**Table-service robot for drinks and desserts**

**Who needs it**
- Cafés, hotel lounges and small restaurants that order from a catering-equipment catalogue. They have no robot technician.
- Waiters walk most of a shift carrying a few cups at a time. The robot brings one tray from the counter to the table, and guests help themselves.

**What it carries**
- Six lidded 360 ml paper cups: foot 68 mm, lid 102 mm, 84 mm high, 250 g filled.
- 5 kg on the tray in all.
- Cups stand 650 to 850 mm above the floor and can be taken from either side.
- Parts that touch cups can be washed.

**Where it works**
- Indoors, on hard floors and short carpet.
- Turns round on the spot in a 700 mm aisle.
- 1 m/s, ramps of 5 degrees, door sills of 7 mm.
- Stops from full speed within 0.5 m on level floor.

**Guests and staff**
- Notices feet, chair legs and overhanging table tops; stops on touch.
- A touch screen, its middle 900 to 1,250 mm up.
- An emergency stop 0.6 to 1.7 m up that works without the computer.
- Withstands a guest leaning 100 N on the tray's support, toward its back, a 30 N hand on the tray's rim and a 100 N blow on the stop.
- One spilled cup must not reach the electronics.

**Running and care**
- 9 hours on a charge; recharges unattended within 8 hours.
- At most 35 kg, so that two people can lift it. One person can wheel it away when it is dead.
- The battery is changed from outside with hand tools.

**Making it**
- 600 a year.
- We build small-series service machines. Our injection moulds are limited to parts of about 300 mm, and two fitters assemble with hand tools.

---

**What the floor and the guests ask**

With 5 kg aboard I allow 36.5 kg. Starting at 0.5 m/s² up 5 degrees takes 31 N for the slope, 18 N for acceleration and about 7 N for rolling: 56 N. The other cases are a 100 N lean at the back of the shelf, 30 N on the tray's rim and 100 N straight down on the stop button. All three act high up on a small base, so where they land matters as much as their size.

**Turning in a 700 mm aisle**

The base is 450 mm wide and 470 mm deep with 136 mm corners. Two driven wheels stand on its middle line, 340 mm apart, with a caster near each corner. The farthest point is the bumper's corner, 293 mm from the turning centre, so the robot turns in 586 mm. Driven wheels 120 mm further back would need only two casters, but the bumper's corner would then swing at 396 mm and need 793 mm.

**One column in front, the tray behind it**

Posts at both sides of the tray would block the guests' hands. A column through the middle would cost cups: lids at 130 mm pitch leave 28 mm between them, and the column is 60 mm deep. So one column stands at the front edge, with the screen on top and the shelf reaching back over the wheels. The sides and back stay open.

The column lies 182 mm ahead of the axle. The 3.5 kg battery goes 89 mm behind it to pull the balance back. I estimate the empty mass centre at 18 mm ahead of the axle and 225 mm up, still to be checked on a scale.

I take the 100 N lean 125 mm behind the axle, where the shelf's arms end. The rear casters touch the floor at 139 mm or further back, whichever way they trail. The stop button stands 137 mm ahead, and the front casters touch at 140 mm or further. Neither load tips the robot. Even on the shelf's rear edge, at 169 mm, the lean gives 3 N m about the casters against some 48 N m from the robot's own weight.

**Keeping two wheels on the floor among four casters**

Rigid wheels would hang in every hollow. Each wheel therefore slides 10 mm up or down on two hardened 10 mm rods. Two springs of 1.6 N/mm, squeezed 18 mm, give 57 N. The wheel's own weight makes that 86 N on the floor, or about 83 N after guide drag. At a friction of 0.6 the pair grips with 99 N. At full droop this falls to about 61 N, against 56 N for the ramp: too little in hand on an assumed friction.

The tyre runs 44 mm outboard of the rods. That moment, with the drive's reaction, puts about 115 N on the worst bushing in mid-travel and some 160 N at the top, because the two bushings on a rod sit only 26 mm apart. Plain bushes could cock and stick, so I use sealed ball bushings rated at 370 N static.

The sill sets the front casters. They carry about 116 N with a loaded tray. A 65 mm wheel needs 92 N to climb 7 mm; a 50 mm wheel would need 112 N, more than the grip there is. The lighter-loaded rear casters can be 50 mm.

**Drive and stopping**

The ramp asks 56 N × 0.07 m / 2 = 2.0 N m of each wheel, and the sill 3.2 N m. A bought hub motor gives 3 N m rated and 8 N m peak, without a gearbox. At 820 degrees a second its 140 mm tyre runs at 1 m/s.

The quick stop is 1.5 m/s², which takes 0.33 m. The rear casters should stay down to about 1.9 m/s². The stop button's two contacts go straight to both drivers, and each drops its own relay after 1.1 s. The computer has no part in it.

Down a 5 degree ramp the same stop would equal 2.4 m/s² on the level and lift the rear casters; with 5 kg over the front cups the limit is only about 1.7. So ramps are marked on the robot's map, and it goes down them at 0.5 m/s. A tilt sensor on the motion board sets both drivers' quick stop to 0.6 m/s² there, 1.5 with the slope. It leaves the setting alone during a stop, which would itself read as a slope. The robot then stands after 0.8 s, before the relays drop.

**From the tray to the floor plate**

The lean, the payload and the shelf's weight put about 46 N m on the column's foot. The column is a 100 by 60 mm aluminium extrusion with 2.5 mm walls, stressed to about 3 MPa as a beam. Beside the shelf's screws its rear wall sees more, some 80 MPa by estimate. Its size comes from the screws and cables inside. Two 3 mm aluminium arms carry the shelf, at about 25 MPa beside their bolts, or 41 MPa if one arm takes the whole lean. A 6 mm steel yoke spreads the column's load to four posts, at about 45 MPa.

In the head, a 5 mm steel stem takes the blow on the stop button. The lever is 47 mm, so the stem sees 4.7 N m and about 35 MPa beside its cable slot.

**Large covers without large moulds**

Skirt, deck, waist cover, shelf and tray exceed our moulding limit, so they are vacuum-formed ABS with drafted walls and routed openings. Forming makes only one face true, so the skirt's inside lies on the tool, and screws with large washers hold the skirt and the bumper's rail. The neck, bezel and head cover fit the limit and need accurate edges, so they are injection-moulded. Brackets and plates are laser-cut and bent, which needs no tooling of their own.

**Seeing, touching and spilling**

A lidar looks through a 25 mm slot under the deck over 210 degrees. One depth camera looks level at the floor, and one looks up 35 degrees for table tops. The rubber bumper leads the hard shells by 24 mm and closes a switch in the first 2 mm.

The deck has a 2 mm recess that holds about a quarter of a litre, one cup, while the robot stands level. Round the column it rises 4 mm above the recess, and a rubber seal grips the column below.

**Cables, assembly and service**

Head data, head power and the stop loop climb inside the column. Motor cables have slack for the wheels' travel. The fitters build upward from the bottom plate: suspension, casters, battery bay, equipment plate, wheels (from below), upper plate and column. The skirt's two shells are wired on the bench, slid on 7 mm low and raised into place. Deck, shelf and head follow. The battery then slides in through a rear lid with four screws, and the tray's liner and the cup plate are laid in last.

**Check against the brief**

- **Size and reach:** met. It turns in 586 mm of the 700 mm aisle, cups stand at 766 mm (650 to 850), the screen's middle is at 1,060 mm (900 to 1,250) and the stop's top at 1,191 mm (600 to 1,700).
- **Mass:** 31.5 kg as drawn, by estimate. The brakes, scanner, bumpers, larger battery and larger base named below must fit in the 3.5 kg left, which is still to be added up.
- **Cups:** met. Six 76 mm holes take the 68 mm feet, the lids stand 28 mm apart and the sides are open.
- **Washing:** met. The tray is screwed down and can only be wiped, so the cups stand on a loose 1 mm rubber liner that covers its floor. The cup plate and the liner lift out for washing.
- **Speed and ramp:** as drawn, speed is met by calculation, with 1 m/s at 820 degrees a second. So is climbing in mid-travel, with 56 N against 99 N of grip; at full droop it isn't shown. Holding still on a ramp is missed, for want of the brakes named below. At the full 35 kg, 40 kg loaded, the ramp takes 61 N, all the grip there is at full droop, so the wheel springs must press harder. Short carpet is to be tested.
- **7 mm sill:** not shown. As drawn, on dry floor with the load centred, the climb takes 92 N of the 99 N of grip, which rests on a guessed friction of 0.6. It needs 0.55, so a wet floor may defeat it. Stronger wheel springs must be worked out, then tested. Another 3.5 kg amidships puts about 19 N more on the front casters; the climb then takes 107 N, beyond the 99 N of grip until the springs are changed.
- **Stopping:** 0.33 m on level floor, to be tested. So is the eased stop down a ramp, 0.21 m from 0.5 m/s. The stop button works without the computer: met.
- **Leaning, rim and stop loads:** the robot stays upright and the metal parts hold. The worst is the column's rear wall, at about 80 MPa by estimate where 6063-T6 yields at about 170. The formed shelf and tray, and the moulded head cover under the stop button, are to be tested.
- **Running time:** 518 Wh / 55 W = 9.4 h, a thin margin, to be tested. Nine hours allow 57.6 W; the brakes and scanner named below will need more, so the battery must grow.
- **Charging:** unattended, missed until there is a dock. 20 Ah at 4 A takes 5 h plus the final taper, through bars at the rear, if the electronics sleep meanwhile. Every 4 Ah that the battery grows adds an hour, and the whole charge must stay within 8 h. The dock is not part of this design and must still be developed, and docking unattended is to be tested. Its contacts must reach over the rear bumper named below, which would otherwise stop the robot before the bars touch.
- **Obstacles:** to be tested. Stopping on touch is missed at the sides and rear: only the front has a bumper. Sides and rear need switched bumpers too. The side ones must part at the skirt's seam and leave its screws free; the rear one must cross the battery lid and come off from outside for a battery change.
- **Spill:** to be tested, also on a ramp and in a quick stop, where the recess overflows and the drink must run off the rim clear of the lidar's slot. The deck's four screws stand in the recess, where a bare head would let the drink through, so each has a 2 mm sealing washer. A 20 mm screw would then end 2 mm short of its nut's far face; these are 25 mm long and reach 3 mm beyond it.
- **Moving it dead, changing the battery:** met. The main switch has a position that frees the wheels, so that rolling takes about 7 N, and the battery comes out at the rear behind four lid screws. With the brakes named below the switch alone will no longer free the wheels, so one person must be able to reach their hand release.
- **Making it:** the injection-moulded parts keep to about 300 mm; the head cover is 250 mm wide. The 410 mm rubber bumper does not, so how it is made must still be settled. Whether two fitters can build 600 a year is open until the hours for each robot are added up.

Three weak spots must go. There is no friction brake, so the robot must park, serve and dock on level floor; with the stop pressed on a ramp it halts and then rolls off, at up to about 0.6 m/s by estimate. Both hub motors need spring-applied brakes that close as the relays drop, with a hand release; feeding them takes a larger battery. Once its switch is closed, the bumper has at most 17 mm left to fold, which absorbs a stop only from about 0.2 m/s; above that the sensors must act first. A safety-rated scanner that opens the stop loop itself must replace the lidar; it is bulkier, so the lidar's bay must grow and the slot may have to. Its guarded field must shorten with speed, or the robot could never draw up to a table. And a push of about 13 N at the screen, by estimate, starts to rock the robot on its springs; about 31 N tips it over. The base must grow to spread the casters; how far, within the 700 mm aisle, is to be worked out.

None of these changes is in the model below yet. All of them hold up its release, the dock included.

design.py (build123d, millimetres) builds the pieces and their assembly, and ends with product, the parts list, where each made piece names the folder of its shop programs. Its other words: bodies: what moves as one, the first standing still; joins: how the copies of a body hold; joints: a tree, each at 0 in the pose drawn; stops: copies that meet at the end of a range; rolls: how it runs on the floor; springs: their two ends; order: each copy with the way it comes from, and how far; show: about six seconds of the product at work; along: threaded on before the wire is fixed; carries: the load of its use; yearly: how many are made in a year; spec: the ratings, loads, sizes and flows of such a product; drives: what moves each axis; tools: tool points with their payload; harnesses: wires and cables with their ends, holds and runs, cut to length. Part 1 of 4:

FILE: design.py
"""Single-column serving robot: two sprung hub motors, four casters, a lidar slot, one tray and a screen head. The front is -y."""
import math

from build123d import *


SIDES = (1, -1)  # the robot's left, its right


def sin(angle):
    return math.sin(math.radians(angle))


def cos(angle):
    return math.cos(math.radians(angle))


def tan(angle):
    return math.tan(math.radians(angle))


def inset(plan, by):
    """A rounded rectangle (width, depth, corner radius), smaller all round."""
    return plan[0] - 2 * by, plan[1] - 2 * by, plan[2] - by


def four(x, y, about=(0, 0)):
    return [(about[0] + i * x, about[1] + k * y) for i in SIDES for k in (-1, 1)]


def pair(x, y=0):
    return [(i * x, y) for i in SIDES]


# ---- Standard sizes
CLEAR = {3: 3.4, 4: 4.5, 5: 5.5, 6: 6.6}  # ISO 273 clearance holes
TAP_DRILL = {3: 2.5, 4: 3.3, 5: 4.2, 6: 5.0}
CLINCH = {3: (4.2, 6.3, 1.5), 4: (5.4, 7.9, 2), 5: (6.4, 8.7, 2)}  # hole, body, height
CAP_HEAD = {3: (5.5, 2.5), 4: (7, 3), 5: (8.5, 4), 6: (10, 5)}  # ISO 4762: head, key
BUTTON_HEAD = {3: (5.7, 1.65, 2), 4: (7.6, 2.2, 2.5), 5: (9.5, 2.75, 3), 6: (10.5, 3.3, 4)}  # ISO 7380: head, height, key
SOCKET = {  # mouths for these standard plugs: width, height, depth
    "XT60": (16, 8.6, 8), "XT30": (10.6, 5.6, 6), "MR30": (12.2, 6, 6), "USB-A": (16.4, 8.4, 12), "USB-C": (12.4, 7, 6.5), "RJ45": (14, 13.4, 13),
    "JST VH 2": (8.4, 9, 7), "JST XH 2": (7.8, 6.2, 5), "JST PH 2": (6.2, 5, 4.5), "JST PH 3": (8.2, 5, 4.5), "JST PH 4": (10.2, 5, 4.5),
    "JST PH 5": (12.2, 5, 4.5), "JST PH 7": (16.2, 5, 4.5), "JST GH 4": (6.6, 4.6, 3), "JST SH 20": (22.6, 3.4, 3),
}
WALL, DRAFT = 3, 3  # formed shells
MOULD_WALL, MOULD_DRAFT = 2.5, 2  # moulded shells
LARGE_WASHER = (12, 4.3, 1)  # ISO 7093 M4
# A lug under a panel unit's flange lies in a keyway of its hole: width, and reach beyond the barrel
KEYWAY, STOP_KEYWAY, LUG_H, LUG_PLAY = (2, 1.3), (3.2, 2), 1.5, 0.1  # the stop button's is that of IEC 60947-5-1, 22 mm

# ---- Base shells
BASE = (450, 470, 136)
DECK_Z, DECK_RIM_Z, DECK_EDGE = 240, 215, 8
DECK_BORDER, DECK_RECESS = 26, 2
DECK_SCREWS = four(178, 80)
DECK_WASHER = (14, 5.3, 2)  # faced with rubber: the screws stand in the recess
LAND_W, LAND_H = 14, 2  # round the column, above the border: a spill runs off outward
COLUMN_SEAL_W, COLUMN_SEAL_T, COLUMN_SEAL_GRIP = 8, 3, 1  # under the land, stretched round the column
SEAM = 0.8
WAIST_LIP_Z, SLOT_Z, WAIST_EDGE = 180, 190, 6
HUMP, HUMP_Y = (426, 372, 120), 36  # fills the slot behind the lidar's 210 degrees
HUMP_FLANGE, HUMP_NOTCH_W, HUMP_NOTCH_Z = 27, 170, 213
WAIST_SCREWS = pair(196, 0) + pair(60, 205)
SKIRT, SKIRT_TOP_Z, CLEARANCE, SKIRT_EDGE, SKIRT_DRAFT = inset(BASE, 5), 185, 25, 10, DRAFT  # 1.6 a side inside the waist cover's lip
SKIRT_OPENING, SKIRT_LOBE = inset(BASE, 28), 12
# The skirt parts beside the wheels. Either shell drops out of the waist cover's lip and draws off level, with its units in it
SKIRT_SEAM_Y, SKIRT_DROP = -35, 7
SKIRT_SCREWS = {-1: pair(22, -201) + pair(191, -94), 1: pair(50, 201) + pair(191, 94)}  # through the floor of the front and the rear shell
SEAM_SCREW_Y, SEAM_SCREW_Z = 11, (55, 112)  # into a leg of the equipment plate that backs the seam
ROUTED_R = 4.5
# The bumper leads the hard shells by 24; its rib closes the ribbon switch in the first 2 of that, then folds
BUMPER_Z, BUMPER_W, BUMPER_H, BUMPER_T, BUMPER_EDGE = 50, 410, 24, 36, 10
BUMPER_WALL, BUMPER_RIB, RIB_GAP = 2.5, 3, 0.5
# Its two lips hook behind a rail, which six screws draw from inside the skirt onto spacers between the lips
BUMPER_MOUTH, LIP_SQUEEZE, NOSE_SPACER = 9, 0.3, (9, 4.3, 2)
BUMPER_RAIL_T, BUMPER_RAIL_H, BUMPER_RAIL_ARC, BUMPER_SCREW_X, BUMPER_SCREW_ARCS = 8, 18, 57, 35, (10, 48)
NOSE = inset(SKIRT, (SKIRT_TOP_Z - BUMPER_Z) * tan(SKIRT_DRAFT))  # the skirt's outline at the bumper's height
RAIL_BACK = BUMPER_WALL - LIP_SQUEEZE
RAIL_FACE = RAIL_BACK + BUMPER_RAIL_T
RIBBON_W, RIBBON_H, RIBBON_T, RIBBON_LEAD_X, RIBBON_LEAD_D, RIBBON_BOOT_D = 396, 14, 4, -58, 8, 6
SONAR_X, SONAR_Z, SONAR_D, SONAR_DEEP = 78, {-1: 158, 1: 140}, 16, 20  # front, rear
SONAR_PORTS = {"data": ("JST PH 4", (0, 0, -SONAR_DEEP), (0, 0, -1))}
SERVICE_X, SERVICE_Z, SWITCH_D, SWITCH_DEEP, INLET_D, INLET_DEEP = 74, 166, 20, 18, 16, 14
BAR, BAR_PITCH, BAR_SCREW_X, BAR_THREAD = (90, 12, 10), 30, 28, 7.1  # charging bars
CONTACT_PAD, CONTACT_PAD_T, CONTACT_Z = (108, 54, 10), 3, 149
# Each lug is clamped on a brass sleeve that stands on its bar and passes the plastics with play
TERMINAL_SLEEVE, BAR_WASHER = (9, 4.3, 9), (9, 4.3, 1)  # the washer is DIN 6796, pressed flat
WINDOW, WINDOW_T, WINDOW_Z, LENS_PITCH, LENS_HOLE = (116, 108, 12), 1.5, 118, 26, 20
SKYLIGHT, SKYLIGHT_Z = (100, 52, 6), 139  # the upper depth camera looks out through it
INSERT_D, INSERT_L = 5, 8  # brass, M4, in bosses cemented to the formed shells

# ---- Frame
BOTTOM, BOTTOM_T = inset(BASE, 24), 4
BOTTOM_BREAK = 0.4  # both edges of its outline: hands reach into the wells to lift the robot or change a wheel
BOTTOM_Z = CLEARANCE + WALL
FLOOR_Z = BOTTOM_Z + BOTTOM_T
BRIDGE_T, BRIDGE_FOOT, BRIDGE_SCREW, BRIDGE_SCREW_PITCH = 3, 25, 16, 18  # foot and screw from the inside of the leg
FRONT_POSTS, REAR_POSTS = pair(68, -132), pair(101, 184)
POST_D, POST_THREAD, POST_STUD = 16, 15, 15
UPPER, UPPER_Z, UPPER_T = inset(BASE, 18), 220, 4
HUMP_Z = UPPER_Z - 0.1  # the waist cover's sheet stays a little thicker on its crown
HATCH = [(54, -90), (96, 22), (96, 108), (78, 116), (78, 195)]  # half of the service opening
KEY_HOLE = 9  # over the drivers' screws
FOOT_T, FOOT = 6, [(58, -215), (92, -160), (144, -14), (144, 16), (106, 16), (56, -92)]  # half of the yoke under the column
FOOT_Z = UPPER_Z + UPPER_T
CABLE_SLOT, CABLE_SLOT_Y = (44, 80, 8), -158
BOSS_D = 16

# ---- Wheels and suspension
TRACK, WHEEL_D, WHEEL_W, HUB_D = 340, 140, 45, 112
AXLE_Z = WHEEL_D / 2
AXLE_D, AXLE_FLATS, AXLE_L, AXLE_SHOULDER = 15, 12, 62, 30  # lengths from the wheel's middle
STATOR_D, STATOR_W, AIR_GAP = 96, 20, 0.5
BEARING_D, BEARING_W, BEARING_AT = 32, 9, 15.5  # 6002-2RS
WHEEL_WELL, AXLE_WELL_X, AXLE_WELL_W = (54, 146), 104, 54  # a wheel and its cap come out downward
ROD_X, ROD_Y, ROD_D, ROD_L, ROD_THREAD = 126, 40, 10, 96, 12  # hardened shaft, ground h6
# Spigots in reamed holes place the rods; both ends float until the carrier has lined them up.
SPIGOT_D, SPIGOT_L, SPIGOT_PLAY, SPIGOT_LEAD_IN = 8, 3.5, 0.1, 0.3
ROD_WASHER, ROD_TOMMY_D, ROD_TOMMY_Z = (15, 5.3, 1.2), 3, 78  # ISO 7093; the cross hole lies above the bushes' travel
TRAVEL = 10
CARRIER, CARRIER_DROP = (28, 104, 52), 24  # its underside lies so far below the axle
CAP, CAP_SCREW_Y, CAP_GAP, CAP_THREAD, AXLE_PLAY = (28, 50, 12), 17, 0.5, 15, 0.1
# The tyre acts 44 outboard of the rods and 70 below the axle, so the carrier runs on balls: 115 N on a bush under drive, of 370 N static.
BUSH_D, BUSH_L, BUSH_TIGHT, BUSH_PLAY = 17, 26, 0.03, 0.04  # KH1026-PP, two to a rod
BUFFER_D, BUFFER_STUD, DROOP_BUFFER_D, BUFFER_BORE = 20, 12, 25, 9.5
BRIDGE_STUD = 18  # M6, clinched in the suspension bridge for the middle post
# Two springs of 1.6 N/mm press with 57 N, and the wheel's own weight makes that 86 N on the floor, 83 less the bushes' drag.
# That is 99 N of grip in all at a friction of 0.6; from rest with 5 kg on the tray, the front casters take 92 N to climb a 7 mm sill.
# Sills are taken at 0.3 m/s. Empty, the rear casters stay down to 1.9 m/s2; the quick stop is 1.5 m/s2, from 1 m/s in 330 mm.
SPRING_D, SPRING_WIRE, SPRING_COILS, SPRING_FREE = 17, 1.4, 6.5, 46
SPRING_SEAT = (20, 10.5, 2)  # a nylon washer between the spring and the carrier
CARRIER_LOW_Z = AXLE_Z - CARRIER_DROP
CARRIER_TOP_Z = CARRIER_LOW_Z + CARRIER[2]
ROD_TOP_Z = FLOOR_Z + ROD_L
SPRING_L = ROD_TOP_Z - CARRIER_TOP_Z - SPRING_SEAT[2]
BUFFER_H = ROD_TOP_Z - CARRIER_TOP_Z - TRAVEL
RODS = four(ROD_X, ROD_Y)
SPRING_BRIDGE = (116, ROD_L, 36, BRIDGE_FOOT, BRIDGE_T)  # span, height, width, foot, sheet
SPRING_BRIDGE_FEET = four(SPRING_BRIDGE[0] / 2 + BRIDGE_SCREW, BRIDGE_SCREW_PITCH / 2)

# ---- Casters, as far out in the corners as they can swivel; sizes for the front (-1) and the rear (1)
CASTER_AT, CASTER_D, CASTER_W = {-1: (110, -160), 1: (128, 159)}, {-1: 65, 1: 50}, {-1: 22, 1: 18}  # the front pair bears more, and meets a sill first
CASTER_H = {end: d + 22 for end, d in CASTER_D.items()}
TRAIL, CASTER_PIN = 20, 6
CASTER_WELL = {end: d + 2 * TRAIL + 6 for end, d in CASTER_D.items()}
CASTERS = [(x, y, end) for end in (-1, 1) for x, y in pair(*CASTER_AT[end])]
CASTER_PLATE, CASTER_PLATE_T, CASTER_HOLES, RACE_D, RACE_H = (47, 47, 5), 2, four(17.5, 17.5), 34, 9
CASTER_BRIDGE = {end: (span, CASTER_H[end] - FLOOR_Z, 52, BRIDGE_FOOT, BRIDGE_T) for end, span in ((-1, 112), (1, 100))}
BRIDGE_TURN, BRIDGE_TAPER, BRIDGE_EAR = {-1: 20, 1: -33}, 12, (84, 53, 12)  # the bridges lie along the corners; the front ones have an ear for their post

# ---- Battery: behind the axle, against the column's weight; it slides out backward on two rails
BATTERY, BATTERY_R, BATTERY_Y = (136, 180, 74), 8, 89
HANDLE, HANDLE_BAR, HANDLE_Z = (110, 40, 14), 10, 20  # the lid's pad bears on it
RAIL, RAILS, RAIL_HOLES = (20, 200, 8), pair(30, 105), [(0, -80), (0, 80)]
BATTERY_Z = FLOOR_Z + RAIL[2]
BATTERY_STOP, BATTERY_STOP_FEET = (80, 26, 44), pair(28, 17)  # width, foot, height
BATTERY_PAD = (100, 20, 6)  # soft foam with a slippery film on its face
BAY_PLAY, BAY_PAD_X = 4, 35  # the strap stands clear of the pack; four pads that reach its mouth fill the gap, squeezed by a third
STRAP_T, STRAP_Y = 2, 65
STRAP = (BATTERY[0] + 2 * BAY_PLAY, RAIL[2] + BATTERY[2] + BAY_PLAY, 120, 20, STRAP_T)
STRAP_FEET = four(STRAP[0] / 2 + 13, 45)
DOORWAY, LID, LID_T, LID_HOLES = (BATTERY[0] + 4, BATTERY[2] + 4, BATTERY_R), (176, 86, 8), 2, four(80, 26)
BATTERY_PORTS = {"out": ("XT60", (16, BATTERY[1] / 2, 52), (0, 1, 0)), "data": ("JST PH 3", (-22, BATTERY[1] / 2, 52), (0, 1, 0))}

# ---- Equipment
EQUIPMENT, EQUIPMENT_Y, EQUIPMENT_T = (288, 408, 40), -4, 3
EQUIPMENT_Z = ROD_TOP_Z + BRIDGE_T
TIER_Z = EQUIPMENT_Z + EQUIPMENT_T
UPPER_POSTS = FRONT_POSTS + REAR_POSTS + pair(ROD_X)
CABLE_WAYS, CABLE_WAY = pair(88, -46), (24, 72, 8)
LIDAR_BAY = (106, 100, 8)  # open to the front: the lidar leaves downward through it, once the depth cameras are out
LEG_Y, LEG_W, LEG_R, LEG_END_Z, LEG_FLAP = -70, 32, 4, 42, (44, 80)  # bent down on each side, ahead of the tyre; its flap backs the skirt's seam
BRAKE, BRAKE_BODY_W, BRAKE_AT, BRAKE_HOLES = (48, 65, 24), 27, (116, -122), four(18.5, 17.5)  # the plate is this resistor's heat sink
DRIVER, DRIVERS, DRIVER_HOLES, EAR_T = (56, 86, 28), pair(115, 119), [(0, -49), (0, 49)], 2
DRIVER_PORTS = {"motor": ("MR30", (0, -43, 11), (0, -1, 0)), "encoder": ("JST PH 7", (0, -43, 22), (0, -1, 0)),
                "power": ("XT30", (8, 30, 28), (0, 0, 1)), "bus": ("JST PH 5", (-16, -28, 28), (0, 0, 1))}
COMPUTER, COMPUTER_Y, COMPUTER_HOLES = (100, 72, 34), -42, four(44, 42)
COMPUTER_PORTS = {"head": ("RJ45", (-17, -36, 20), (0, -1, 0)), "lidar": ("USB-A", (6, -36, 24), (0, -1, 0)),
                  "floor camera": ("USB-A", (36, -36, 14), (0, -1, 0)), "table camera": ("USB-A", (-36, -36, 14), (0, -1, 0)),
                  "power": ("JST VH 2", (28, 36, 24), (0, 1, 0)), "serial": ("JST GH 4", (-4, 36, 26), (0, 1, 0))}
BOARD_T, STANDOFF_L = 1.6, 10
BOARD_Z = EQUIPMENT_Z + STANDOFF_L
MOTION_BOARD, MOTION_Y, MOTION_HOLES = (100, 66, 3), 55, four(45, 28)
POWER_BOARD, POWER_Y, POWER_HOLES = (148, 96, 3), 146, four(51, 43)
BOARD_LINK = ["STOP1", "STOP2", "A", "B", "DOCKED", "PLUGGED", "ENABLE1", "ENABLE2", "BUS", "SENSE", "+5V", "GND", "+12V", "GUARD"]  # pins of the lead between the boards
LIDAR, LIDAR_D, LIDAR_H, LIDAR_Z, LIDAR_HOLES = (56, 56, 26), 52, 51, 160, four(21, 21)
LIDAR_PORTS = {"data": ("JST GH 4", (10, 28, 6), (0, 1, 0))}
BRACKET_T = 2
LIDAR_FOOT_Z = EQUIPMENT_Z - BRACKET_T  # the bracket hangs under the plate
LIDAR_BRACKET = (96, LIDAR_Z - LIDAR_FOOT_Z - BRACKET_T, 52, 22, BRACKET_T)
LIDAR_FEET = pair(LIDAR_BRACKET[0] / 2 + 14)
# One depth camera looks level, at the floor and what lies on it; one looks up, and keeps a table's edge in view to 260 before the bumper.
DEPTH_CAMERA, DEPTH_Y, DEPTH_Z, DEPTH_HOLES = (90, 25, 25), -194, 80, pair(22.5)  # DEPTH_Y: its back
DEPTH_TILT, DEPTH_RISE = 35, 14  # the upper one, and its middle from the bracket's knee
DEPTH_THREAD = 4
DEPTH_PORTS = {"data": ("USB-C", (36, 0, 0), (0, 1, 0))}
CAMERA_BRACKET, CAMERA_LEAN, CAMERA_FEET = (54, 30, DEPTH_Z - FLOOR_Z + 13), 24, pair(18, 22)  # width, foot, height of the knee; length beyond it
LIGHT, LIGHT_Y, LIGHT_HOLE_Y, GROMMET_D = (290, 10, 4), -89, -119, 10
TIE_SLOT, TIE_BAR = (3, 6), 6
TIES = {  # cable ties on the equipment plate, all along y
    "motor": pair(87, 1), "front sonar": pair(84, -160), "front sonar 2": pair(60, -84), "front sonar 3": pair(60, -2),
    "rear sonar": pair(80, 164), "rear sonar 2": pair(80, 104), "floor": pair(68, -102), "floor 2": pair(66, -24), "head": [(-70, 44)],
    "bumper": [(-124, -122)], "brake": [(70, 44), (112, -69)],
}
EDGE_TIE_SLOT, EDGE_TIES = (10, 3), [(at[0], 195) for _, at, _ in BATTERY_PORTS.values()]  # the battery's leads are tied to the plate's rear edge
CLIP_H, DOCK_CLIP_X, BUMPER_CLIP_Z = 4.5, -46, 108

# ---- Column and neck
COLUMN, COLUMN_Y, COLUMN_TOP_Z = (100, 60, 18), -182, 865  # depth
COLUMN_Z = FOOT_Z + FOOT_T
COLUMN_L = COLUMN_TOP_Z - COLUMN_Z
COLUMN_WALL, PORTS, PORT_BOSS, PORT_THREAD = 2.5, four(36, 16), 12, 22
DOWELS, DOWEL_D, DOWEL_L, DOWEL_DEEP = pair(44), 4, 12, 8
COLUMN_PAD = (12, 8)  # ribs that take the shelf's screws
NECK_H, NECK_DRAFT, NECK_LIP = 88, 1, (40, 2, 3)
NECK_HALF_WIDTHS = [50, 50.5, 52, 54, 57, 61, 67, 77, 93]  # at even steps up the neck
NECK_OPENING = (52, 46, 8)
NECK_SPACER = (10, 6.4, WALL)  # the head's screws clamp through steel, not through the neck's floor
BUTTON_Z, CAMERA_Z, NECK_UNIT_D, NECK_UNIT_FACE, NECK_UNIT_DEEP = 934, 896, 12, 17, 16

# ---- Shelf, tray and cups
SHELF, SHELF_Y = (260, 320, 22), 9  # depth
SHELF_LOW_Z, SHELF_SEAM_Z, SHELF_NOSE_Z, SHELF_TOP_Z = 688, 727, 733, 762
SHELF_EDGE, SHELF_DRAFT, SHELF_SLOPE, SHELF_NOTCH = 6, 7, 21, 68
CUP_PLATE, CUP_PLATE_T, CUP_HOLE_D = (395, 260, 6), 3, 76
TRAY, TRAY_WELL, TRAY_Y, TRAY_H, TRAY_T, TRAY_DRAFT = (372, 256, 20), (352, 236, 16), 42, 20, 2.5, 10
LINER, LINER_T = inset(TRAY_WELL, 10), 1  # lies loose on the flat of the tray's floor, under the cups; it lifts out for washing
TRAY_SEAT, SEAT_DEEP, SEAT_T, TRAY_SCREWS = (220, 190, 20), INSERT_L, 3, four(86, 72, (0, TRAY_Y))  # the tray's bosses stand in the seat
PEGS, PEG_D, PEG_L = four(165, 107, (0, TRAY_Y)), 12, 12  # hold the cup plate in the tray's corners; it lifts off for washing
BLOCK, BLOCK_Z, BLOCK_SCREW_X = (60, 52, 30), 711.5, 14  # between the column and the shelf's arms
BLOCK_SCREWS, ARM_BOLT_Y, ARM_THREAD = four(BLOCK_SCREW_X, 9.5), (14, 44), 11
ARM_T, ARM_FLANGE_X, ARM_FLANGE_Y, ARM_SCREWS = 3, 58, (-35, 125), four(47, 60, (0, 45))
ARM_WINDOWS, ARM_WINDOW_D = (-10, 27, 64, 101), 28
ARM_X, ARM_ROOT_Y, ARM_ROOT_TOP_Z = BLOCK[0] / 2 + ARM_T, COLUMN_Y + COLUMN[1] / 2, SHELF_SEAM_Z - 1
ARM_LOW_Z, ARM_TOP_Z = SHELF_LOW_Z + WALL, SHELF_TOP_Z - SEAT_DEEP - SEAT_T
CUP_FOOT_D, CUP_MOUTH_D, CUP_LID_D, CUP_H, CUP_LID_H = 68, 94, 102, 84, 7
CUPS = [(x, TRAY_Y + y) for x in (-130, 0, 130) for y in (-65, 65)]

# ---- Head: x across, y up the face from its middle, z out of the face
HEAD, HEAD_TILT, CHIN_Y, CHIN_Z = (250, 224, 54), 12, -217, 950  # top
BEZEL_DEEP, BEZEL_EDGE, BEZEL_LIP = 14, 3, 1.2
LEDGE_T, LEDGE_ROOT_R = 2, MOULD_WALL / 2  # the glass's ledge is thinner than the wall, against sink over its rounded root
HEAD_DEEP, HEAD_EDGE, HEAD_NOTCH = 72, 24, (68, 58)
GLASS, GLASS_T, PANEL = inset(HEAD, 5), 2, (229, 149, 6)  # 10.1 inch panel
BEZEL_BOSSES, COVER_WELLS, WELL_D = four(50, 90), four(70, 66), 8
BACKPLATE, BACKPLATE_Z, BACKPLATE_T = (220, 200, 44), -15, 2
BACKPLATE_WINDOW, BACKPLATE_WINDOW_AT = (34, 20, 5), (-42, 72)
DISPLAY_PORTS = {"video": ("JST SH 20", (*BACKPLATE_WINDOW_AT, -GLASS_T - PANEL[2]), (0, 0, -1))}
GRILLE_X, GRILLE_SLOT, GRILLE_PITCH, GRILLE_SLOTS = 84, (22, 2.5), 6, 7
SPEAKER, SPEAKER_HOLES = (30, 62, 20), [(0, -36), (0, 36)]
# The stop button stands on a level seat on top of the head, over the front casters, and is struck straight down
STOP_NUT_H, STOP_LUG_H = 16, 2.3  # its ring stands out of the seat's pocket, where fingers grip it
STOP_D, STOP_DEEP, STOP_SEAT_W, STOP_SEAT_H, STOP_SEAT_Z, STOP_BACK = 22, 34, 40, 14, -16, 18  # the seat leaves the top at STOP_SEAT_Z
CONTROLLER, CONTROLLER_Y, CONTROLLER_HOLES, CONTROLLER_STANDOFF = (104, 70, 3), 8, four(47, 30), 14
CONTROLLER_PORTS = {"net": ("RJ45", (14, -35, 10), (0, -1, 0)), "power": ("JST XH 2", (-14, -35, 6.5), (0, -1, 0)), "camera": ("JST GH 4", (33, -35, 6), (0, -1, 0)),
                    "button": ("JST PH 2", (-33, -35, 6), (0, -1, 0)), "sound": ("JST PH 4", (0, -8, 8), (0, 0, 1)), "video": ("JST SH 20", (28, 35, 5), (0, 1, 0))}
STEM_T, STEM_R, STEM_W, STEM_Y, STEM_TOP = 5, 5, 48, -186, 58  # STEM_Y: its front face
TENON, TENON_PLAY, WELD_LAND = (24, 4), 0.4, 6
FOOT_NOTCH = (20, 12, 4)  # passes the neck's button and camera
STEM_FOOT, STEM_HOLES, STEM_SLOT, STEM_SLOT_Z = inset(COLUMN, 5), four(15, 30, (0, 18)), (56, 16), 918
STEM_Z, STEM_TIE_X, STEM_TIE_Z, STEM_TIE_D = COLUMN_TOP_Z + WALL, 8, 958, 5
KNEE = (STEM_Y - CHIN_Y + BACKPLATE_Z * cos(HEAD_TILT)) / sin(HEAD_TILT)  # up the face from the chin
KNEE_Z = CHIN_Z + BACKPLATE_Z * sin(HEAD_TILT) + KNEE * cos(HEAD_TILT)


# ---- Places
FLIP = Rot(180, 0, 0)
AT_HEAD = Pos(0, CHIN_Y, CHIN_Z) * Rot(90 - HEAD_TILT, 0, 0) * Pos(0, HEAD[1] / 2, 0)


def behind_face(x, y, z):
    """A place in the head whose z points backward."""
    return AT_HEAD * Pos(x, y, z) * Rot(0, 180, 0)


def on_skirt(x, z, end):
    """A place on the skirt's front (end -1) or rear (1), z outward."""
    y = end * (SKIRT[1] / 2 - (SKIRT_TOP_Z - z) * tan(SKIRT_DRAFT))
    return Plane((x, y, z), x_dir=(-end, 0, 0), z_dir=(0, end * cos(SKIRT_DRAFT), -sin(SKIRT_DRAFT))).location


def on_flank(y, z, side):
    """A place on the skirt's left (side 1) or right (-1), z outward."""
    x = side * (SKIRT[0] / 2 - (SKIRT_TOP_Z - z) * tan(SKIRT_DRAFT))
    return Plane((x, y, z), x_dir=(0, side, 0), z_dir=(side * cos(SKIRT_DRAFT), 0, -sin(SKIRT_DRAFT))).location


def on_nose(x, arc=0):
    """A level place on the skirt behind the bumper, z outward: at x, and on from there by an arc round the corner."""
    return Pos(x, NOSE[2] - NOSE[1] / 2, BUMPER_Z) * Rot(0, 0, arc) * Pos(0, -NOSE[2]) * Rot(90, 0, 0)


def on_neck(z):
    """A place on the neck's front, in the neck's coordinates, z outward."""
    rise = z - COLUMN_TOP_Z
    return Pos(0, -COLUMN[1] / 2 - rise * tan(NECK_DRAFT), rise) * Rot(90 + NECK_DRAFT, 0, 0)


def spread(centres, pattern):
    return [(x + u, y + v) for x, y in centres for u, v in pattern]


def whole(half):
    """An outline from its half on +x."""
    return half + [(-x, y) for x, y in reversed(half)]


AT_NECK, AT_BLOCK = Pos(0, COLUMN_Y, COLUMN_TOP_Z), Pos(0, ARM_ROOT_Y, BLOCK_Z)
AT_WHEELS = [Pos(i * TRACK / 2, 0, AXLE_Z) * Rot(0, i * 90, 0) for i in SIDES]
AT_ROD_ENDS = [place for x, y in RODS for place in (Pos(x, y, BOTTOM_Z) * FLIP, Pos(x, y, EQUIPMENT_Z))]
AT_CASTERS = [(Pos(x, y) * Rot(0, 0, BRIDGE_TURN[end] * math.copysign(1, x)), end) for x, y, end in CASTERS]
AT_SONARS = [on_skirt(i * SONAR_X, SONAR_Z[end], end) for end in (-1, 1) for i in SIDES]
AT_SWITCH, AT_INLET, AT_PAD = on_skirt(SERVICE_X, SERVICE_Z, 1), on_skirt(-SERVICE_X, SERVICE_Z, 1), on_skirt(0, CONTACT_Z, 1)
AT_WINDOW, AT_RIBBON_LEAD = on_skirt(0, WINDOW_Z, -1), on_nose(RIBBON_LEAD_X)
NOSE_SCREWS = pair(BUMPER_SCREW_X) + [(i * (NOSE[0] / 2 - NOSE[2]), i * arc) for arc in BUMPER_SCREW_ARCS for i in SIDES]  # x, arc
AT_BUMPER_SCREWS = [on_nose(x, arc) * Rot(SKIRT_DRAFT, 0, 0) for x, arc in NOSE_SCREWS]  # square to the wall
WASHER_SAG = LARGE_WASHER[0] ** 2 / (8 * NOSE[2])  # in a corner a washer stands on its rim
AT_NOSE_WASHERS = [place * Pos(0, 0, -WALL - (WASHER_SAG if arc else 0)) * FLIP for place, (_, arc) in zip(AT_BUMPER_SCREWS, NOSE_SCREWS)]
AT_SEAM = {end: [on_flank(SKIRT_SEAM_Y + end * SEAM_SCREW_Y, z, i) for i in SIDES for z in SEAM_SCREW_Z] for end in (1, -1)}
AT_LEG_NUTS = [place * Pos(0, 0, -WALL - EQUIPMENT_T) * FLIP for place in AT_SEAM[1] + AT_SEAM[-1]]
AT_SKIRT_SCREWS = [place for end in (1, -1) for place in [Pos(x, y, CLEARANCE) * FLIP for x, y in SKIRT_SCREWS[end]] + AT_SEAM[end]]
AT_SKYLIGHT, AT_LID = on_skirt(0, SKYLIGHT_Z, -1), on_skirt(0, BATTERY_Z + BATTERY[2] / 2, 1)
AT_BATTERY_STOP = Pos(0, BATTERY_Y - BATTERY[1] / 2, FLOOR_Z) * Rot(0, 0, 180)
AT_BATTERY, AT_COMPUTER = Pos(0, BATTERY_Y, BATTERY_Z), Pos(0, COMPUTER_Y, TIER_Z)
AT_BAY = Pos(0, STRAP_Y + (STRAP[2] - BATTERY_PAD[0]) / 2, BATTERY_Z)
AT_PADS = [AT_LID * Pos(0, HANDLE_Z - BATTERY[2] / 2) * FLIP,
           *[AT_BAY * Pos(i * BAY_PAD_X, 0, BATTERY[2] + BAY_PLAY) * Rot(180, 0, 90) for i in SIDES],
           *[AT_BAY * Pos(i * STRAP[0] / 2, 0, BATTERY[2] / 2) * Rot(0, -i * 90, 90) for i in SIDES]]
AT_BRAKE = Pos(*BRAKE_AT, TIER_Z)
AT_DRIVERS = [Pos(x, y, TIER_Z) for x, y in DRIVERS]
AT_LIDAR, AT_CAMERA_BRACKET = Pos(0, COLUMN_Y, LIDAR_Z), Pos(0, DEPTH_Y, FLOOR_Z)
ON_BRACKET = [Pos(0, 0, DEPTH_Z - FLOOR_Z), Pos(0, 0, CAMERA_BRACKET[2]) * Rot(-DEPTH_TILT, 0, 0) * Pos(0, 0, DEPTH_RISE) * Rot(0, 180, 0)]
AT_DEPTHS = [AT_CAMERA_BRACKET * place for place in ON_BRACKET]
AT_BUTTON, AT_CAMERA = AT_NECK * on_neck(BUTTON_Z), AT_NECK * on_neck(CAMERA_Z)
AT_CONTROLLER = behind_face(0, CONTROLLER_Y, BACKPLATE_Z + BACKPLATE_T - CONTROLLER_STANDOFF)
AT_SPEAKERS = [behind_face(x, y, BACKPLATE_Z) for x, y in pair(GRILLE_X)]
STOP_SEAT = Pos(0, HEAD[1] / 2 + (STOP_SEAT_Z + BEZEL_DEEP) * tan(MOULD_DRAFT), STOP_SEAT_Z) * Rot(HEAD_TILT - 90, 0, 0) * Pos(0, STOP_BACK)
AT_STOP = AT_HEAD * STOP_SEAT
AT_CLIPS = [on_skirt(DOCK_CLIP_X, CONTACT_Z, 1) * Pos(0, 0, -WALL) * Rot(0, 0, 90), on_skirt(RIBBON_LEAD_X, BUMPER_CLIP_Z, -1) * Pos(0, 0, -WALL),
            Pos(10, -100, UPPER_Z), AT_HEAD * Pos(60, -22, BACKPLATE_Z)]
BAR_SCREWS, TERMINALS = four(BAR_SCREW_X, BAR_PITCH / 2), [AT_PAD * Pos(0, i * BAR_PITCH / 2, CONTACT_PAD_T) for i in SIDES]
AT_INSERTS = [AT_LID * Pos(x, y, -WALL) for x, y in LID_HOLES] + [Pos(x, y, SHELF_TOP_Z) for x, y in TRAY_SCREWS]
PANEL_PLAY = 0.5
SERVICE_UNITS = [(AT_INLET, INLET_D), (AT_SWITCH, SWITCH_D)]
SKIRT_HOLES = {  # place, diameter; those of the seam are wide for M4
    -1: [*[(place, SONAR_D + PANEL_PLAY) for place in AT_SONARS[:2]], *[(on_skirt(k * LENS_PITCH, DEPTH_Z, -1), LENS_HOLE) for k in (-1, 0, 1)],
         (AT_RIBBON_LEAD, RIBBON_LEAD_D), *[(place, CLEAR[5]) for place in AT_BUMPER_SCREWS + AT_SEAM[-1]]],
    1: [*[(place, SONAR_D + PANEL_PLAY) for place in AT_SONARS[2:]], *[(place, d + PANEL_PLAY) for place, d in SERVICE_UNITS],
        *[(AT_PAD * Pos(x, y), CLEAR[4]) for x, y in BAR_SCREWS], *[(place * Pos(0, 0, -CONTACT_PAD_T), TERMINAL_SLEEVE[0] + 1) for place in TERMINALS],
        *[(AT_LID * Pos(x, y), CLEAR[4]) for x, y in LID_HOLES], *[(place, CLEAR[5]) for place in AT_SEAM[1]]],
}
SKIRT_WINDOWS = {-1: (AT_SKYLIGHT, SKYLIGHT), 1: (AT_LID, DOORWAY)}
BRIDGE_SCREWS = [tuple((place * Pos(x, y)).position)[:2] for place, end in AT_CASTERS for x, y in four(CASTER_BRIDGE[end][0] / 2 + BRIDGE_SCREW, BRIDGE_SCREW_PITCH / 2)]
BRIDGE_SCREWS += spread(pair(ROD_X), [(y, x) for x, y in SPRING_BRIDGE_FEET])
STRAP_SCREWS, RAIL_SCREWS = spread([(0, STRAP_Y)], STRAP_FEET), spread(RAILS, RAIL_HOLES)
BRACKET_SCREWS = [(x, BATTERY_Y - BATTERY[1] / 2 - y) for x, y in BATTERY_STOP_FEET]
CAMERA_MOUNTS, LIDAR_MOUNTS = spread([(0, DEPTH_Y)], CAMERA_FEET), spread([(0, COLUMN_Y)], LIDAR_FEET)
TIER_SCREWS = spread(DRIVERS, DRIVER_HOLES) + spread([(0, COMPUTER_Y)], COMPUTER_HOLES) + spread([BRAKE_AT], BRAKE_HOLES)
BOARD_SCREWS = spread([(0, MOTION_Y)], MOTION_HOLES) + spread([(0, POWER_Y)], POWER_HOLES)
COLUMN_SCREWS, COLUMN_DOWELS = spread([(0, COLUMN_Y)], PORTS), spread([(0, COLUMN_Y)], DOWELS)
FOOT_SCREWS = FRONT_POSTS + pair(ROD_X)
SPEAKER_SCREWS, CONTROLLER_SCREWS = spread(pair(GRILLE_X), SPEAKER_HOLES), spread([(0, CONTROLLER_Y)], CONTROLLER_HOLES)

ON = (Align.CENTER, Align.CENTER, Align.MIN)
UNDER = (Align.CENTER, Align.CENTER, Align.MAX)


# ---- Features that several pieces share
def holes(points, d):
    """Round holes in the open sketch."""
    with Locations(*points):
        Circle(d / 2, mode=Mode.SUBTRACT)


def tapped(places, d, depth):
    """Blind threads in the open part, each into its place's -z, drilled three pitches deeper."""
    with Locations(*places):
        Cylinder(d / 2, depth, align=UNDER, mode=Mode.SUBTRACT)
        Cylinder(TAP_DRILL[d] / 2, drilled_depth(d, depth), align=UNDER, mode=Mode.SUBTRACT)


def drilled_depth(d, depth):
    return depth + 3 * (d - TAP_DRILL[d])


def keyway(place, d, size=KEYWAY):
    """The keyway for a panel unit of diameter d, in the open part."""
    with Locations(place):
        Box(d / 2 + size[1], size[0], 4 * MOULD_WALL, align=(Align.MIN, Align.CENTER, Align.CENTER), mode=Mode.SUBTRACT)


def lug(d, size=KEYWAY, height=LUG_H):
    """The lug that lies in that keyway, on the open part."""
    Box(d / 2 + size[1] - 2 * LUG_PLAY, size[0] - LUG_PLAY, height, align=(Align.MIN, Align.CENTER, Align.MAX))


def sockets(ports, shell=0):
    """The mouths of a unit's sockets in the open part; with shell, their housings too."""
    for kind, at, out in ports.values():
        w, h, deep = SOCKET[kind]
        with Locations(Plane(at, x_dir=(1, 0, 0), z_dir=out).location):
            if shell:
                Box(w + 2 * shell, h + 2 * shell, deep + shell, align=UNDER)
            Box(w, h, deep, align=UNDER, mode=Mode.SUBTRACT)
            Box(0.6 * w, 0.2 * h, deep, align=UNDER)  # contacts


def tub(plan, rim, end, edge, draft=DRAFT, wall=0, past=0, y=0):
    """A drafted solid from its rim to its closed end. With wall: the room inside it; past: run on beyond the rim."""
    way = 1 if end > rim else -1
    with BuildPart() as body:
        with BuildSketch(Plane((0, y, rim - way * past), x_dir=(1, 0, 0), z_dir=(0, 0, way))):
            RectangleRounded(*inset(plan, wall / cos(draft) - past * tan(draft)))
        extrude(amount=abs(end - rim) + past - wall)
        sides = [f for f in body.faces() if abs(f.normal_at().Z) < 0.5]
        add(body.solid().draft(sides, Plane((0, 0, rim - way * past), z_dir=(0, 0, way)), draft), mode=Mode.REPLACE)
        if edge and edge > wall:
            fillet(body.edges().group_by(Axis.Z)[-1 if way > 0 else 0], edge - wall)
    return body.part


def hat(span, height, width, foot, t):
    """A strip bent to a hat along x, its feet on z = 0; span and height are inside, the bends' radius is t."""
    a, b = span / 2, span / 2 + t
    with BuildPart() as strip:
        with BuildSketch(Plane.XZ) as profile:
            Polygon((0, height), (a, height), (a, 0), (a + foot, 0), (a + foot, t), (b, t), (b, height + t), (0, height + t), align=None)
            for corner, r in (((a, height), t), ((b, t), t), ((a, 0), 2 * t), ((b, height + t), 2 * t)):
                fillet(profile.vertices().sort_by_distance((*corner, 0))[0], r)
        extrude(amount=width / 2, both=True)
        mirror(about=Plane.YZ)
    return strip.part


def pierced_hat(sizes, patterns, taper=0, ear=None):
    """With taper its feet narrow by so much a side; an ear stands out from its top toward +y."""
    span, height, width, foot, t = sizes
    with BuildPart() as bridge:
        add(hat(*sizes))
        if taper:
            with BuildSketch():
                Polygon(*tapered_strip(span / 2 + foot, width, foot - 2 * t, taper), align=None)
            extrude(amount=height + t, mode=Mode.INTERSECT)
        if ear:
            with BuildSketch(Plane.XY.offset(height)):
                RectangleRounded(*ear, align=(Align.CENTER, Align.MIN))
            extrude(amount=t)
        for points, d in patterns:
            with Locations(*points):
                Hole(d / 2)
    return bridge.part


def tapered_strip(toe, width, run, taper):
    return whole([(toe - run, -width / 2), (toe, taper - width / 2), (toe, width / 2 - taper), (toe - run, width / 2)])


# ---- Base shells
def deck_form(wall=0, past=0):
    with BuildPart() as form:
        add(tub(BASE, DECK_RIM_Z, DECK_Z, DECK_EDGE, wall=wall, past=past))
        add(tub(inset(BASE, DECK_BORDER), DECK_Z, DECK_Z - DECK_RECESS, 3, 60, -wall, 1), mode=Mode.SUBTRACT)
        add(tub(inset(COLUMN, -LAND_W), DECK_Z - DECK_RECESS, DECK_Z + LAND_H, 3, 45, wall, wall + 1, COLUMN_Y))
    return form.part


def deck_opening():
    with BuildSketch() as opening:
        with Locations((0, COLUMN_Y)):
            RectangleRounded(*inset(COLUMN, -SEAM))
    return opening.sketch


def make_deck():
    with BuildPart() as deck:
        add(deck_form())
        add(deck_form(WALL, 1), mode=Mode.SUBTRACT)
        extrude(deck_opening(), amount=DECK_Z + LAND_H + 1, mode=Mode.SUBTRACT)
        with Locations(*DECK_SCREWS):
            Hole(CLEAR[6] / 2)  # wide for M5: the shell grows with warmth
    return deck.part


def make_column_seal():
    with BuildPart() as seal:
        with BuildSketch():
            RectangleRounded(*inset(COLUMN, -COLUMN_SEAL_W))
            RectangleRounded(*inset(COLUMN, COLUMN_SEAL_GRIP), mode=Mode.SUBTRACT)
        extrude(amount=COLUMN_SEAL_T)
    return seal.part


def make_insert_boss():
    with BuildPart() as boss:
        Cylinder(BOSS_D / 2, INSERT_L, align=ON)
        Hole(INSERT_D / 2)
    return boss.part


BOSS_H = DECK_Z - DECK_RECESS - WALL - FOOT_Z


def make_deck_boss():
    with BuildPart() as boss:
        Cylinder(BOSS_D / 2, BOSS_H, align=ON)
        Hole(CLEAR[6] / 2)
    return boss.part


def waist_form(wall=0, past=0):
    with BuildPart() as form:
        add(tub(BASE, WAIST_LIP_Z, SLOT_Z, WAIST_EDGE, wall=wall, past=past))
        add(tub(HUMP, SLOT_Z, HUMP_Z, WAIST_EDGE, wall=wall, past=wall + 1, y=HUMP_Y))
        ledge = form.faces().filter_by(Plane.XY).sort_by(Axis.Z)[1]
        fillet(ledge.inner_wires()[0].edges(), 2 + wall)
    return form.part


def waist_opening():
    """The hump's open top, notched in front for the posts and the column's cables."""
    with BuildSketch() as opening:
        with Locations((0, HUMP_Y)):
            RectangleRounded(*inset(HUMP, HUMP_FLANGE))
        with Locations((0, HUMP_Y - HUMP[1] / 2 - 1)):
            Rectangle(HUMP_NOTCH_W, 2 * HUMP_FLANGE, align=(Align.CENTER, Align.MIN))
        fillet(opening.vertices().group_by(Axis.Y)[0], ROUTED_R)
        with Locations(*[(x - math.copysign(12, x), y) for x, y in DECK_SCREWS if y < 0]):
            SlotCenterToCenter(24, 14)  # clears the deck's front nuts
    return opening.sketch


def lidar_opening():
    with BuildSketch() as opening:
        with Locations((0, COLUMN_Y)):
            Circle(LIDAR_D / 2 + 2)
    return opening.sketch


def make_waist_cover():
    with BuildPart() as cover:
        add(waist_form())
        add(waist_form(WALL, 1), mode=Mode.SUBTRACT)
        extrude(Pos(0, 0, HUMP_NOTCH_Z) * waist_opening(), amount=UPPER_Z, mode=Mode.SUBTRACT)
        extrude(lidar_opening(), amount=UPPER_Z, mode=Mode.SUBTRACT)
        with Locations(*WAIST_SCREWS):
            Hole(CLEAR[4] / 2)
    return cover.part


def skirt_form(wall=0, past=0):
    return tub(SKIRT, SKIRT_TOP_Z, CLEARANCE, SKIRT_EDGE, SKIRT_DRAFT, wall, past)


def skirt_opening(end):
    """The open floor of the front (end -1) or the rear (1) shell, run on past the seam."""
    with BuildSketch() as opening:
        RectangleRounded(*SKIRT_OPENING)
        with Locations(*pair(TRACK / 2 + 1)):
            RectangleRounded(*WHEEL_WELL, ROUTED_R)
        holes(SKIRT_SCREWS[end], 2 * SKIRT_LOBE)
        fillet([v for v in opening.vertices() if any(math.dist((v.X, v.Y), p) < SKIRT_LOBE + 0.1 for p in SKIRT_SCREWS[end])
                and (abs(v.X) > SKIRT_OPENING[0] / 2 - 1 or abs(v.Y) > SKIRT_OPENING[1] / 2 - 1)], ROUTED_R)
        with Locations(*pair(*CASTER_AT[end])):
            Circle(CASTER_WELL[end] / 2)
        with Locations((0, SKIRT_SEAM_Y + end * (SKIRT[1] / 2 - 20))):
            Rectangle(*SKIRT[:2], mode=Mode.INTERSECT)
    return opening.sketch


def skirt_shell(end):
    """The formed wall is drawn even. Only its inside is true, so nuts and through screws hold all that is fixed to it"""
    window_place, window = SKIRT_WINDOWS[end]
    with BuildPart() as skirt:
        add(skirt_form())
        add(skirt_form(WALL, 1), mode=Mode.SUBTRACT)
        split(bisect_by=Plane((0, SKIRT_SEAM_Y + end * SEAM / 2, 0), z_dir=(0, end, 0)))
        extrude(skirt_opening(end), amount=FLOOR_Z, mode=Mode.SUBTRACT)
        with Locations(*SKIRT_SCREWS[end]):
            Hole(CLEAR[5] / 2)  # wide for M4
        for place, d in SKIRT_HOLES[end]:
            with Locations(place):
                Cylinder(d / 2, 4 * WALL, mode=Mode.SUBTRACT)
        if end > 0:
            for place, d in SERVICE_UNITS:
                keyway(place, d)
        with BuildSketch(Plane(window_place)):
            RectangleRounded(*window)
        extrude(amount=2 * WALL, both=True, mode=Mode.SUBTRACT)
    return skirt.part


def make_skirt():
    return skirt_shell(1)


def make_front_skirt():
    return skirt_shell(-1)


def nose_band(width, height, proud):
    """An upright band on the skirt's nose."""
    with BuildPart() as band:
        with BuildSketch(Plane.XY.offset(BUMPER_Z)):
            RectangleRounded(*inset(NOSE, -proud))
            with Locations((0, -BASE[1] / 2)):
                Rectangle(width, 2 * BASE[2], mode=Mode.INTERSECT)
        extrude(amount=height / 2, both=True)
    return band.part


def bumper_form(wall=0):
    with BuildPart() as form:
        add(nose_band(BUMPER_W - 2 * wall, BUMPER_H - 2 * wall, BUMPER_T - wall))
        fillet([e for f in form.faces().filter_by(Plane.XY) for e in f.edges() if abs(e.center().X) < BUMPER_W / 2 - 10 and e.center().Y < -BASE[2]], BUMPER_EDGE - wall)
    return form.part


def bumper_room():
    """The bumper's hollow, less its two lips and the rib that reaches back to the ribbon switch."""
    with BuildPart() as room:
        add(bumper_form(BUMPER_WALL))
        add(nose_band(RIBBON_W, BUMPER_RIB, BUMPER_T), mode=Mode.SUBTRACT)
        add(nose_band(BUMPER_W, BUMPER_H, BUMPER_WALL), mode=Mode.SUBTRACT)
        add(nose_band(BUMPER_W - 2 * BUMPER_WALL, BUMPER_MOUTH, RAIL_FACE + RIBBON_T + RIB_GAP))
    return room.part


def make_bumper():
    with BuildPart() as bumper:
        add(bumper_form())
        add(bumper_room(), mode=Mode.SUBTRACT)
        add(skirt_form(), mode=Mode.SUBTRACT)
    return bumper.part


def make_bumper_rail():
    corner = (NOSE[0] / 2 - NOSE[2], NOSE[2] - NOSE[1] / 2)
    tip = (corner[0] + BASE[1] * sin(BUMPER_RAIL_ARC), corner[1] - BASE[1] * cos(BUMPER_RAIL_ARC))
    with BuildPart() as rail:
        with BuildSketch(Plane.XY.offset(BUMPER_Z)):
            RectangleRounded(*inset(NOSE, -RAIL_FACE))
            RectangleRounded(*inset(NOSE, -RAIL_BACK), mode=Mode.SUBTRACT)
            Polygon(*whole([tip, corner]), align=None, mode=Mode.INTERSECT)
        extrude(amount=BUMPER_RAIL_H / 2, both=True)
        with Locations(*AT_BUMPER_SCREWS):
            Cylinder(2, 2 * RAIL_FACE, align=ON, mode=Mode.SUBTRACT)  # M4
        with Locations(AT_RIBBON_LEAD):
            Cylinder(RIBBON_LEAD_D / 2, 2 * RAIL_FACE, align=ON, mode=Mode.SUBTRACT)
    return rail.part


def make_ribbon_switch():
    with BuildPart() as ribbon:
        add(nose_band(RIBBON_W, RIBBON_H, RAIL_FACE + RIBBON_T))
        add(nose_band(BUMPER_W, BUMPER_H, RAIL_FACE), mode=Mode.SUBTRACT)
        with Locations(AT_RIBBON_LEAD * Pos(0, 0, -WALL)):
            Cylinder(RIBBON_BOOT_D / 2, WALL + RAIL_FACE, align=ON)  # the lead's moulded boot passes rail and skirt
    return ribbon.part


def make_camera_window():
    with BuildPart() as window:
        with BuildSketch():
            RectangleRounded(*WINDOW)
        extrude(amount=WINDOW_T)
    return window.part


def make_contact_pad():
    with BuildPart() as pad:
        with BuildSketch():
            RectangleRounded(*CONTACT_PAD)
            holes(BAR_SCREWS, CLEAR[4])
            holes([(0, i * BAR_PITCH / 2) for i in SIDES], TERMINAL_SLEEVE[0] + 1)
        extrude(amount=CONTACT_PAD_T)
    return pad.part


BAR_TAPS = [(-BAR_SCREW_X, 0), (0, 0), (BAR_SCREW_X, 0)]  # the terminal is in the middle


def make_charging_bar():
    with BuildPart() as bar:
        with BuildSketch():
            SlotOverall(*BAR[:2])
        extrude(amount=BAR[2])
        chamfer(bar.edges().group_by(Axis.Z)[-1], 1)
        tapped([Pos(x, y) * FLIP for x, y in BAR_TAPS], 4, BAR_THREAD)
    return bar.part


# ---- Frame
BOTTOM_TAPS = SKIRT_SCREWS[-1] + SKIRT_SCREWS[1] + STRAP_SCREWS + BRACKET_SCREWS + BRIDGE_SCREWS


def bottom_outline():
    with BuildSketch() as outline:
        RectangleRounded(*BOTTOM)
        for x, y, end in CASTERS:
            holes([(x, y)], CASTER_WELL[end])
        fillet([v for v in outline.vertices() if any(math.dist((v.X, v.Y), (x, y)) < CASTER_WELL[end] / 2 + 0.01 and abs(v.Y) > abs(y) + 0.1 for x, y, end in CASTERS)], 2)
        with Locations(*pair(TRACK / 2 + WHEEL_WELL[0] / 2 + 1)):
            RectangleRounded(2 * WHEEL_WELL[0], WHEEL_WELL[1], 5, mode=Mode.SUBTRACT)
        with Locations(*pair(TRACK / 2)):
            RectangleRounded(TRACK - 2 * AXLE_WELL_X, AXLE_WELL_W, 5, mode=Mode.SUBTRACT)
        corners = four(BOTTOM[0] / 2, WHEEL_WELL[1] / 2) + four(TRACK / 2 - WHEEL_WELL[0] / 2 + 1, AXLE_WELL_W / 2)
        fillet([outline.vertices().sort_by_distance((*at, 0))[0] for at in corners], 2)
        holes(RODS, SPIGOT_D)  # H7
        holes(RAIL_SCREWS + CAMERA_MOUNTS, CLEAR[4])
        holes([(0, LIGHT_HOLE_Y)], GROMMET_D)
        holes(BOTTOM_TAPS, 4)  # M4
    return outline.sketch


def make_bottom_plate():
    with BuildPart() as plate:
        extrude(bottom_outline(), amount=BOTTOM_T)
        chamfer([e for face in plate.faces().filter_by(Plane.XY) for e in face.outer_wire().edges()], BOTTOM_BREAK)
        chamfer([e for e in plate.edges().filter_by(GeomType.CIRCLE).group_by(Axis.Z)[-1] if abs(e.radius - SPIGOT_D / 2) < 0.01], SPIGOT_LEAD_IN)
    return plate.part

def caster_bridge_sizes(end):
    """One bridge serves left and right: it has a hole for the post of each."""
    place, post = (AT_CASTERS[0][0], FRONT_POSTS[0]) if end < 0 else (AT_CASTERS[2][0], REAR_POSTS[0])
    u, v, _ = (place.inverse() * Pos(*post)).position
    patterns = [(four(CASTER_BRIDGE[end][0] / 2 + BRIDGE_SCREW, BRIDGE_SCREW_PITCH / 2), CLEAR[4]), (pair(u, v), CLEAR[6]), (CASTER_HOLES, CLINCH[5][0])]
    return CASTER_BRIDGE[end], patterns, BRIDGE_TAPER, BRIDGE_EAR if end < 0 else None


SPRING_BRIDGE_HOLES = [(SPRING_BRIDGE_FEET, CLEAR[4]), (pair(ROD_Y), CLEAR[6]), ([(0, 0)], 6)]  # wide for the rods' M5
STRAP_HOLES = [(STRAP_FEET, CLEAR[4])]
LIDAR_BRACKET_HOLES = [(LIDAR_FEET, CLINCH[4][0]), (LIDAR_HOLES, CLEAR[3])]


def make_caster_bridge():
    return pierced_hat(*caster_bridge_sizes(1))


def make_front_caster_bridge():
    return pierced_hat(*caster_bridge_sizes(-1))


def make_suspension_bridge():
    return pierced_hat(SPRING_BRIDGE, SPRING_BRIDGE_HOLES)


def make_battery_strap():
    return pierced_hat(STRAP, STRAP_HOLES)


def make_lidar_bracket():
    return pierced_hat(LIDAR_BRACKET, LIDAR_BRACKET_HOLES)


def angle_strip(width, foot, height, t):
    """A strip with one bend: its upright's outside at y = 0, its foot toward +y."""
    with BuildPart() as strip:
        with BuildSketch(Plane.YZ) as profile:
            Polygon((0, 0), (foot, 0), (foot, t), (t, t), (t, height), (0, height), align=None)
            for corner, r in (((t, t), t), ((0, 0), 2 * t)):
                fillet(profile.vertices().sort_by_distance((*corner, 0))[0], r)
        extrude(amount=width / 2, both=True)
    return strip.part


def make_battery_lid():
    with BuildPart() as lid:
        with BuildSketch():
            RectangleRounded(*LID)
            holes(LID_HOLES, CLEAR[4])
        extrude(amount=LID_T)
    return lid.part


def make_battery_rail():
    with BuildPart() as rail:
        Box(*RAIL, align=ON)
        with Locations(*RAIL_HOLES):
            Hole(2)  # M4
    return rail.part


def make_battery_stop():
    with BuildPart() as stop:
        add(angle_strip(*BATTERY_STOP, BRACKET_T))
        with Locations(*BATTERY_STOP_FEET):
            Hole(CLEAR[4] / 2)
    return stop.part


def make_camera_bracket():
    (width, foot, knee), t = CAMERA_BRACKET, BRACKET_T
    top, inner_knee = (CAMERA_LEAN * sin(DEPTH_TILT), knee + CAMERA_LEAN * cos(DEPTH_TILT)), (t, knee - t * tan(DEPTH_TILT / 2))
    with BuildPart() as bracket:
        with BuildSketch(Plane.YZ) as profile:
            Polygon((0, 0), (foot, 0), (foot, t), (t, t), inner_knee, (top[0] + t * cos(DEPTH_TILT), top[1] - t * sin(DEPTH_TILT)), top, (0, knee), align=None)
            for corner, r in (((t, t), t), ((0, 0), 2 * t), (inner_knee, t), ((0, knee), 2 * t)):
                fillet(profile.vertices().sort_by_distance((*corner, 0))[0], r)
        extrude(amount=width / 2, both=True)
        with Locations(*CAMERA_FEET):
            Hole(CLINCH[4][0] / 2, 2 * t)
        with Locations(*[place * Pos(x, y) * Rot(90, 0, 0) for place in ON_BRACKET for x, y in DEPTH_HOLES]):
            Hole(CLEAR[3] / 2, 2 * t)
    return bracket.part


LOWER_POST_L, UPPER_POST_L = {end: EQUIPMENT_Z - h - BRIDGE_T for end, h in CASTER_H.items()}, UPPER_Z - TIER_Z
RELIEF_D, RELIEF_W, LEAD_IN, TOMMY_D = 4.6, 2, 0.5, 4.2


def stud_post(length):
    with BuildPart() as post:
        Cylinder(POST_D / 2, length, align=ON)
        chamfer(post.edges().filter_by(GeomType.CIRCLE), LEAD_IN)
        Cylinder(RELIEF_D / 2, length + RELIEF_W, align=ON)
        with Locations((0, 0, length + RELIEF_W)):
            Cylinder(3, POST_STUD - RELIEF_W, align=ON)  # M6
        chamfer(post.edges().group_by(Axis.Z)[-1], 0.8)
        tapped([FLIP], 6, POST_THREAD)
    return post.part


def make_lower_post():
    return stud_post(LOWER_POST_L[1])


def make_front_lower_post():
    return stud_post(LOWER_POST_L[-1])


def make_upper_post():
    with BuildPart() as post:
        Cylinder(POST_D / 2, UPPER_POST_L, align=ON)
        chamfer(post.edges().filter_by(GeomType.CIRCLE), LEAD_IN)
        tapped([FLIP, Pos(0, 0, UPPER_POST_L)], 6, POST_THREAD)
        with Locations(Pos(0, 0, UPPER_POST_L / 2) * Rot(90, 0, 0)):
            Hole(TOMMY_D / 2)  # for the bar that tightens it on its stud
    return post.part


LEG_X = SKIRT[0] / 2 - (SKIRT_TOP_Z - TIER_Z) * tan(SKIRT_DRAFT) - WALL / cos(SKIRT_DRAFT)  # where the plate's top would meet the skirt
LEG_L = (TIER_Z - LEG_END_Z) / cos(SKIRT_DRAFT)
LEG_SETBACK = (LEG_R + EQUIPMENT_T) * tan((90 + SKIRT_DRAFT) / 2)


def equipment_outline(reach):
    """The plate's flat, with an arm that reaches so far to each side."""
    with BuildSketch() as outline:
        with Locations((0, EQUIPMENT_Y)):
            RectangleRounded(*EQUIPMENT)
        with Locations((0, LEG_Y)):
            Rectangle(2 * reach, LEG_W)
        fillet([v for v in outline.vertices() if abs(abs(v.X) - EQUIPMENT[0] / 2) < 0.01 and abs(v.Y - LEG_Y) < LEG_W], LEG_R)
        with Locations(*CABLE_WAYS):
            RectangleRounded(*CABLE_WAY, mode=Mode.SUBTRACT)
        with Locations((0, EQUIPMENT_Y - EQUIPMENT[1] / 2)):
            RectangleRounded(LIDAR_BAY[0], 2 * LIDAR_BAY[1], LIDAR_BAY[2], mode=Mode.SUBTRACT)
        with Locations(*spread(sum(TIES.values(), []), pair((TIE_BAR + TIE_SLOT[0]) / 2))):
            RectangleRounded(*TIE_SLOT, 1, mode=Mode.SUBTRACT)
        with Locations(*EDGE_TIES):
            RectangleRounded(*EDGE_TIE_SLOT, 1, mode=Mode.SUBTRACT)
        holes(UPPER_POSTS, CLEAR[6])
        holes(RODS, ROD_WASHER[0] + 3)
        holes(LIDAR_MOUNTS, CLEAR[4])
        holes(TIER_SCREWS, CLINCH[4][0])
        holes(BOARD_SCREWS, CLINCH[3][0])
    return outline.sketch
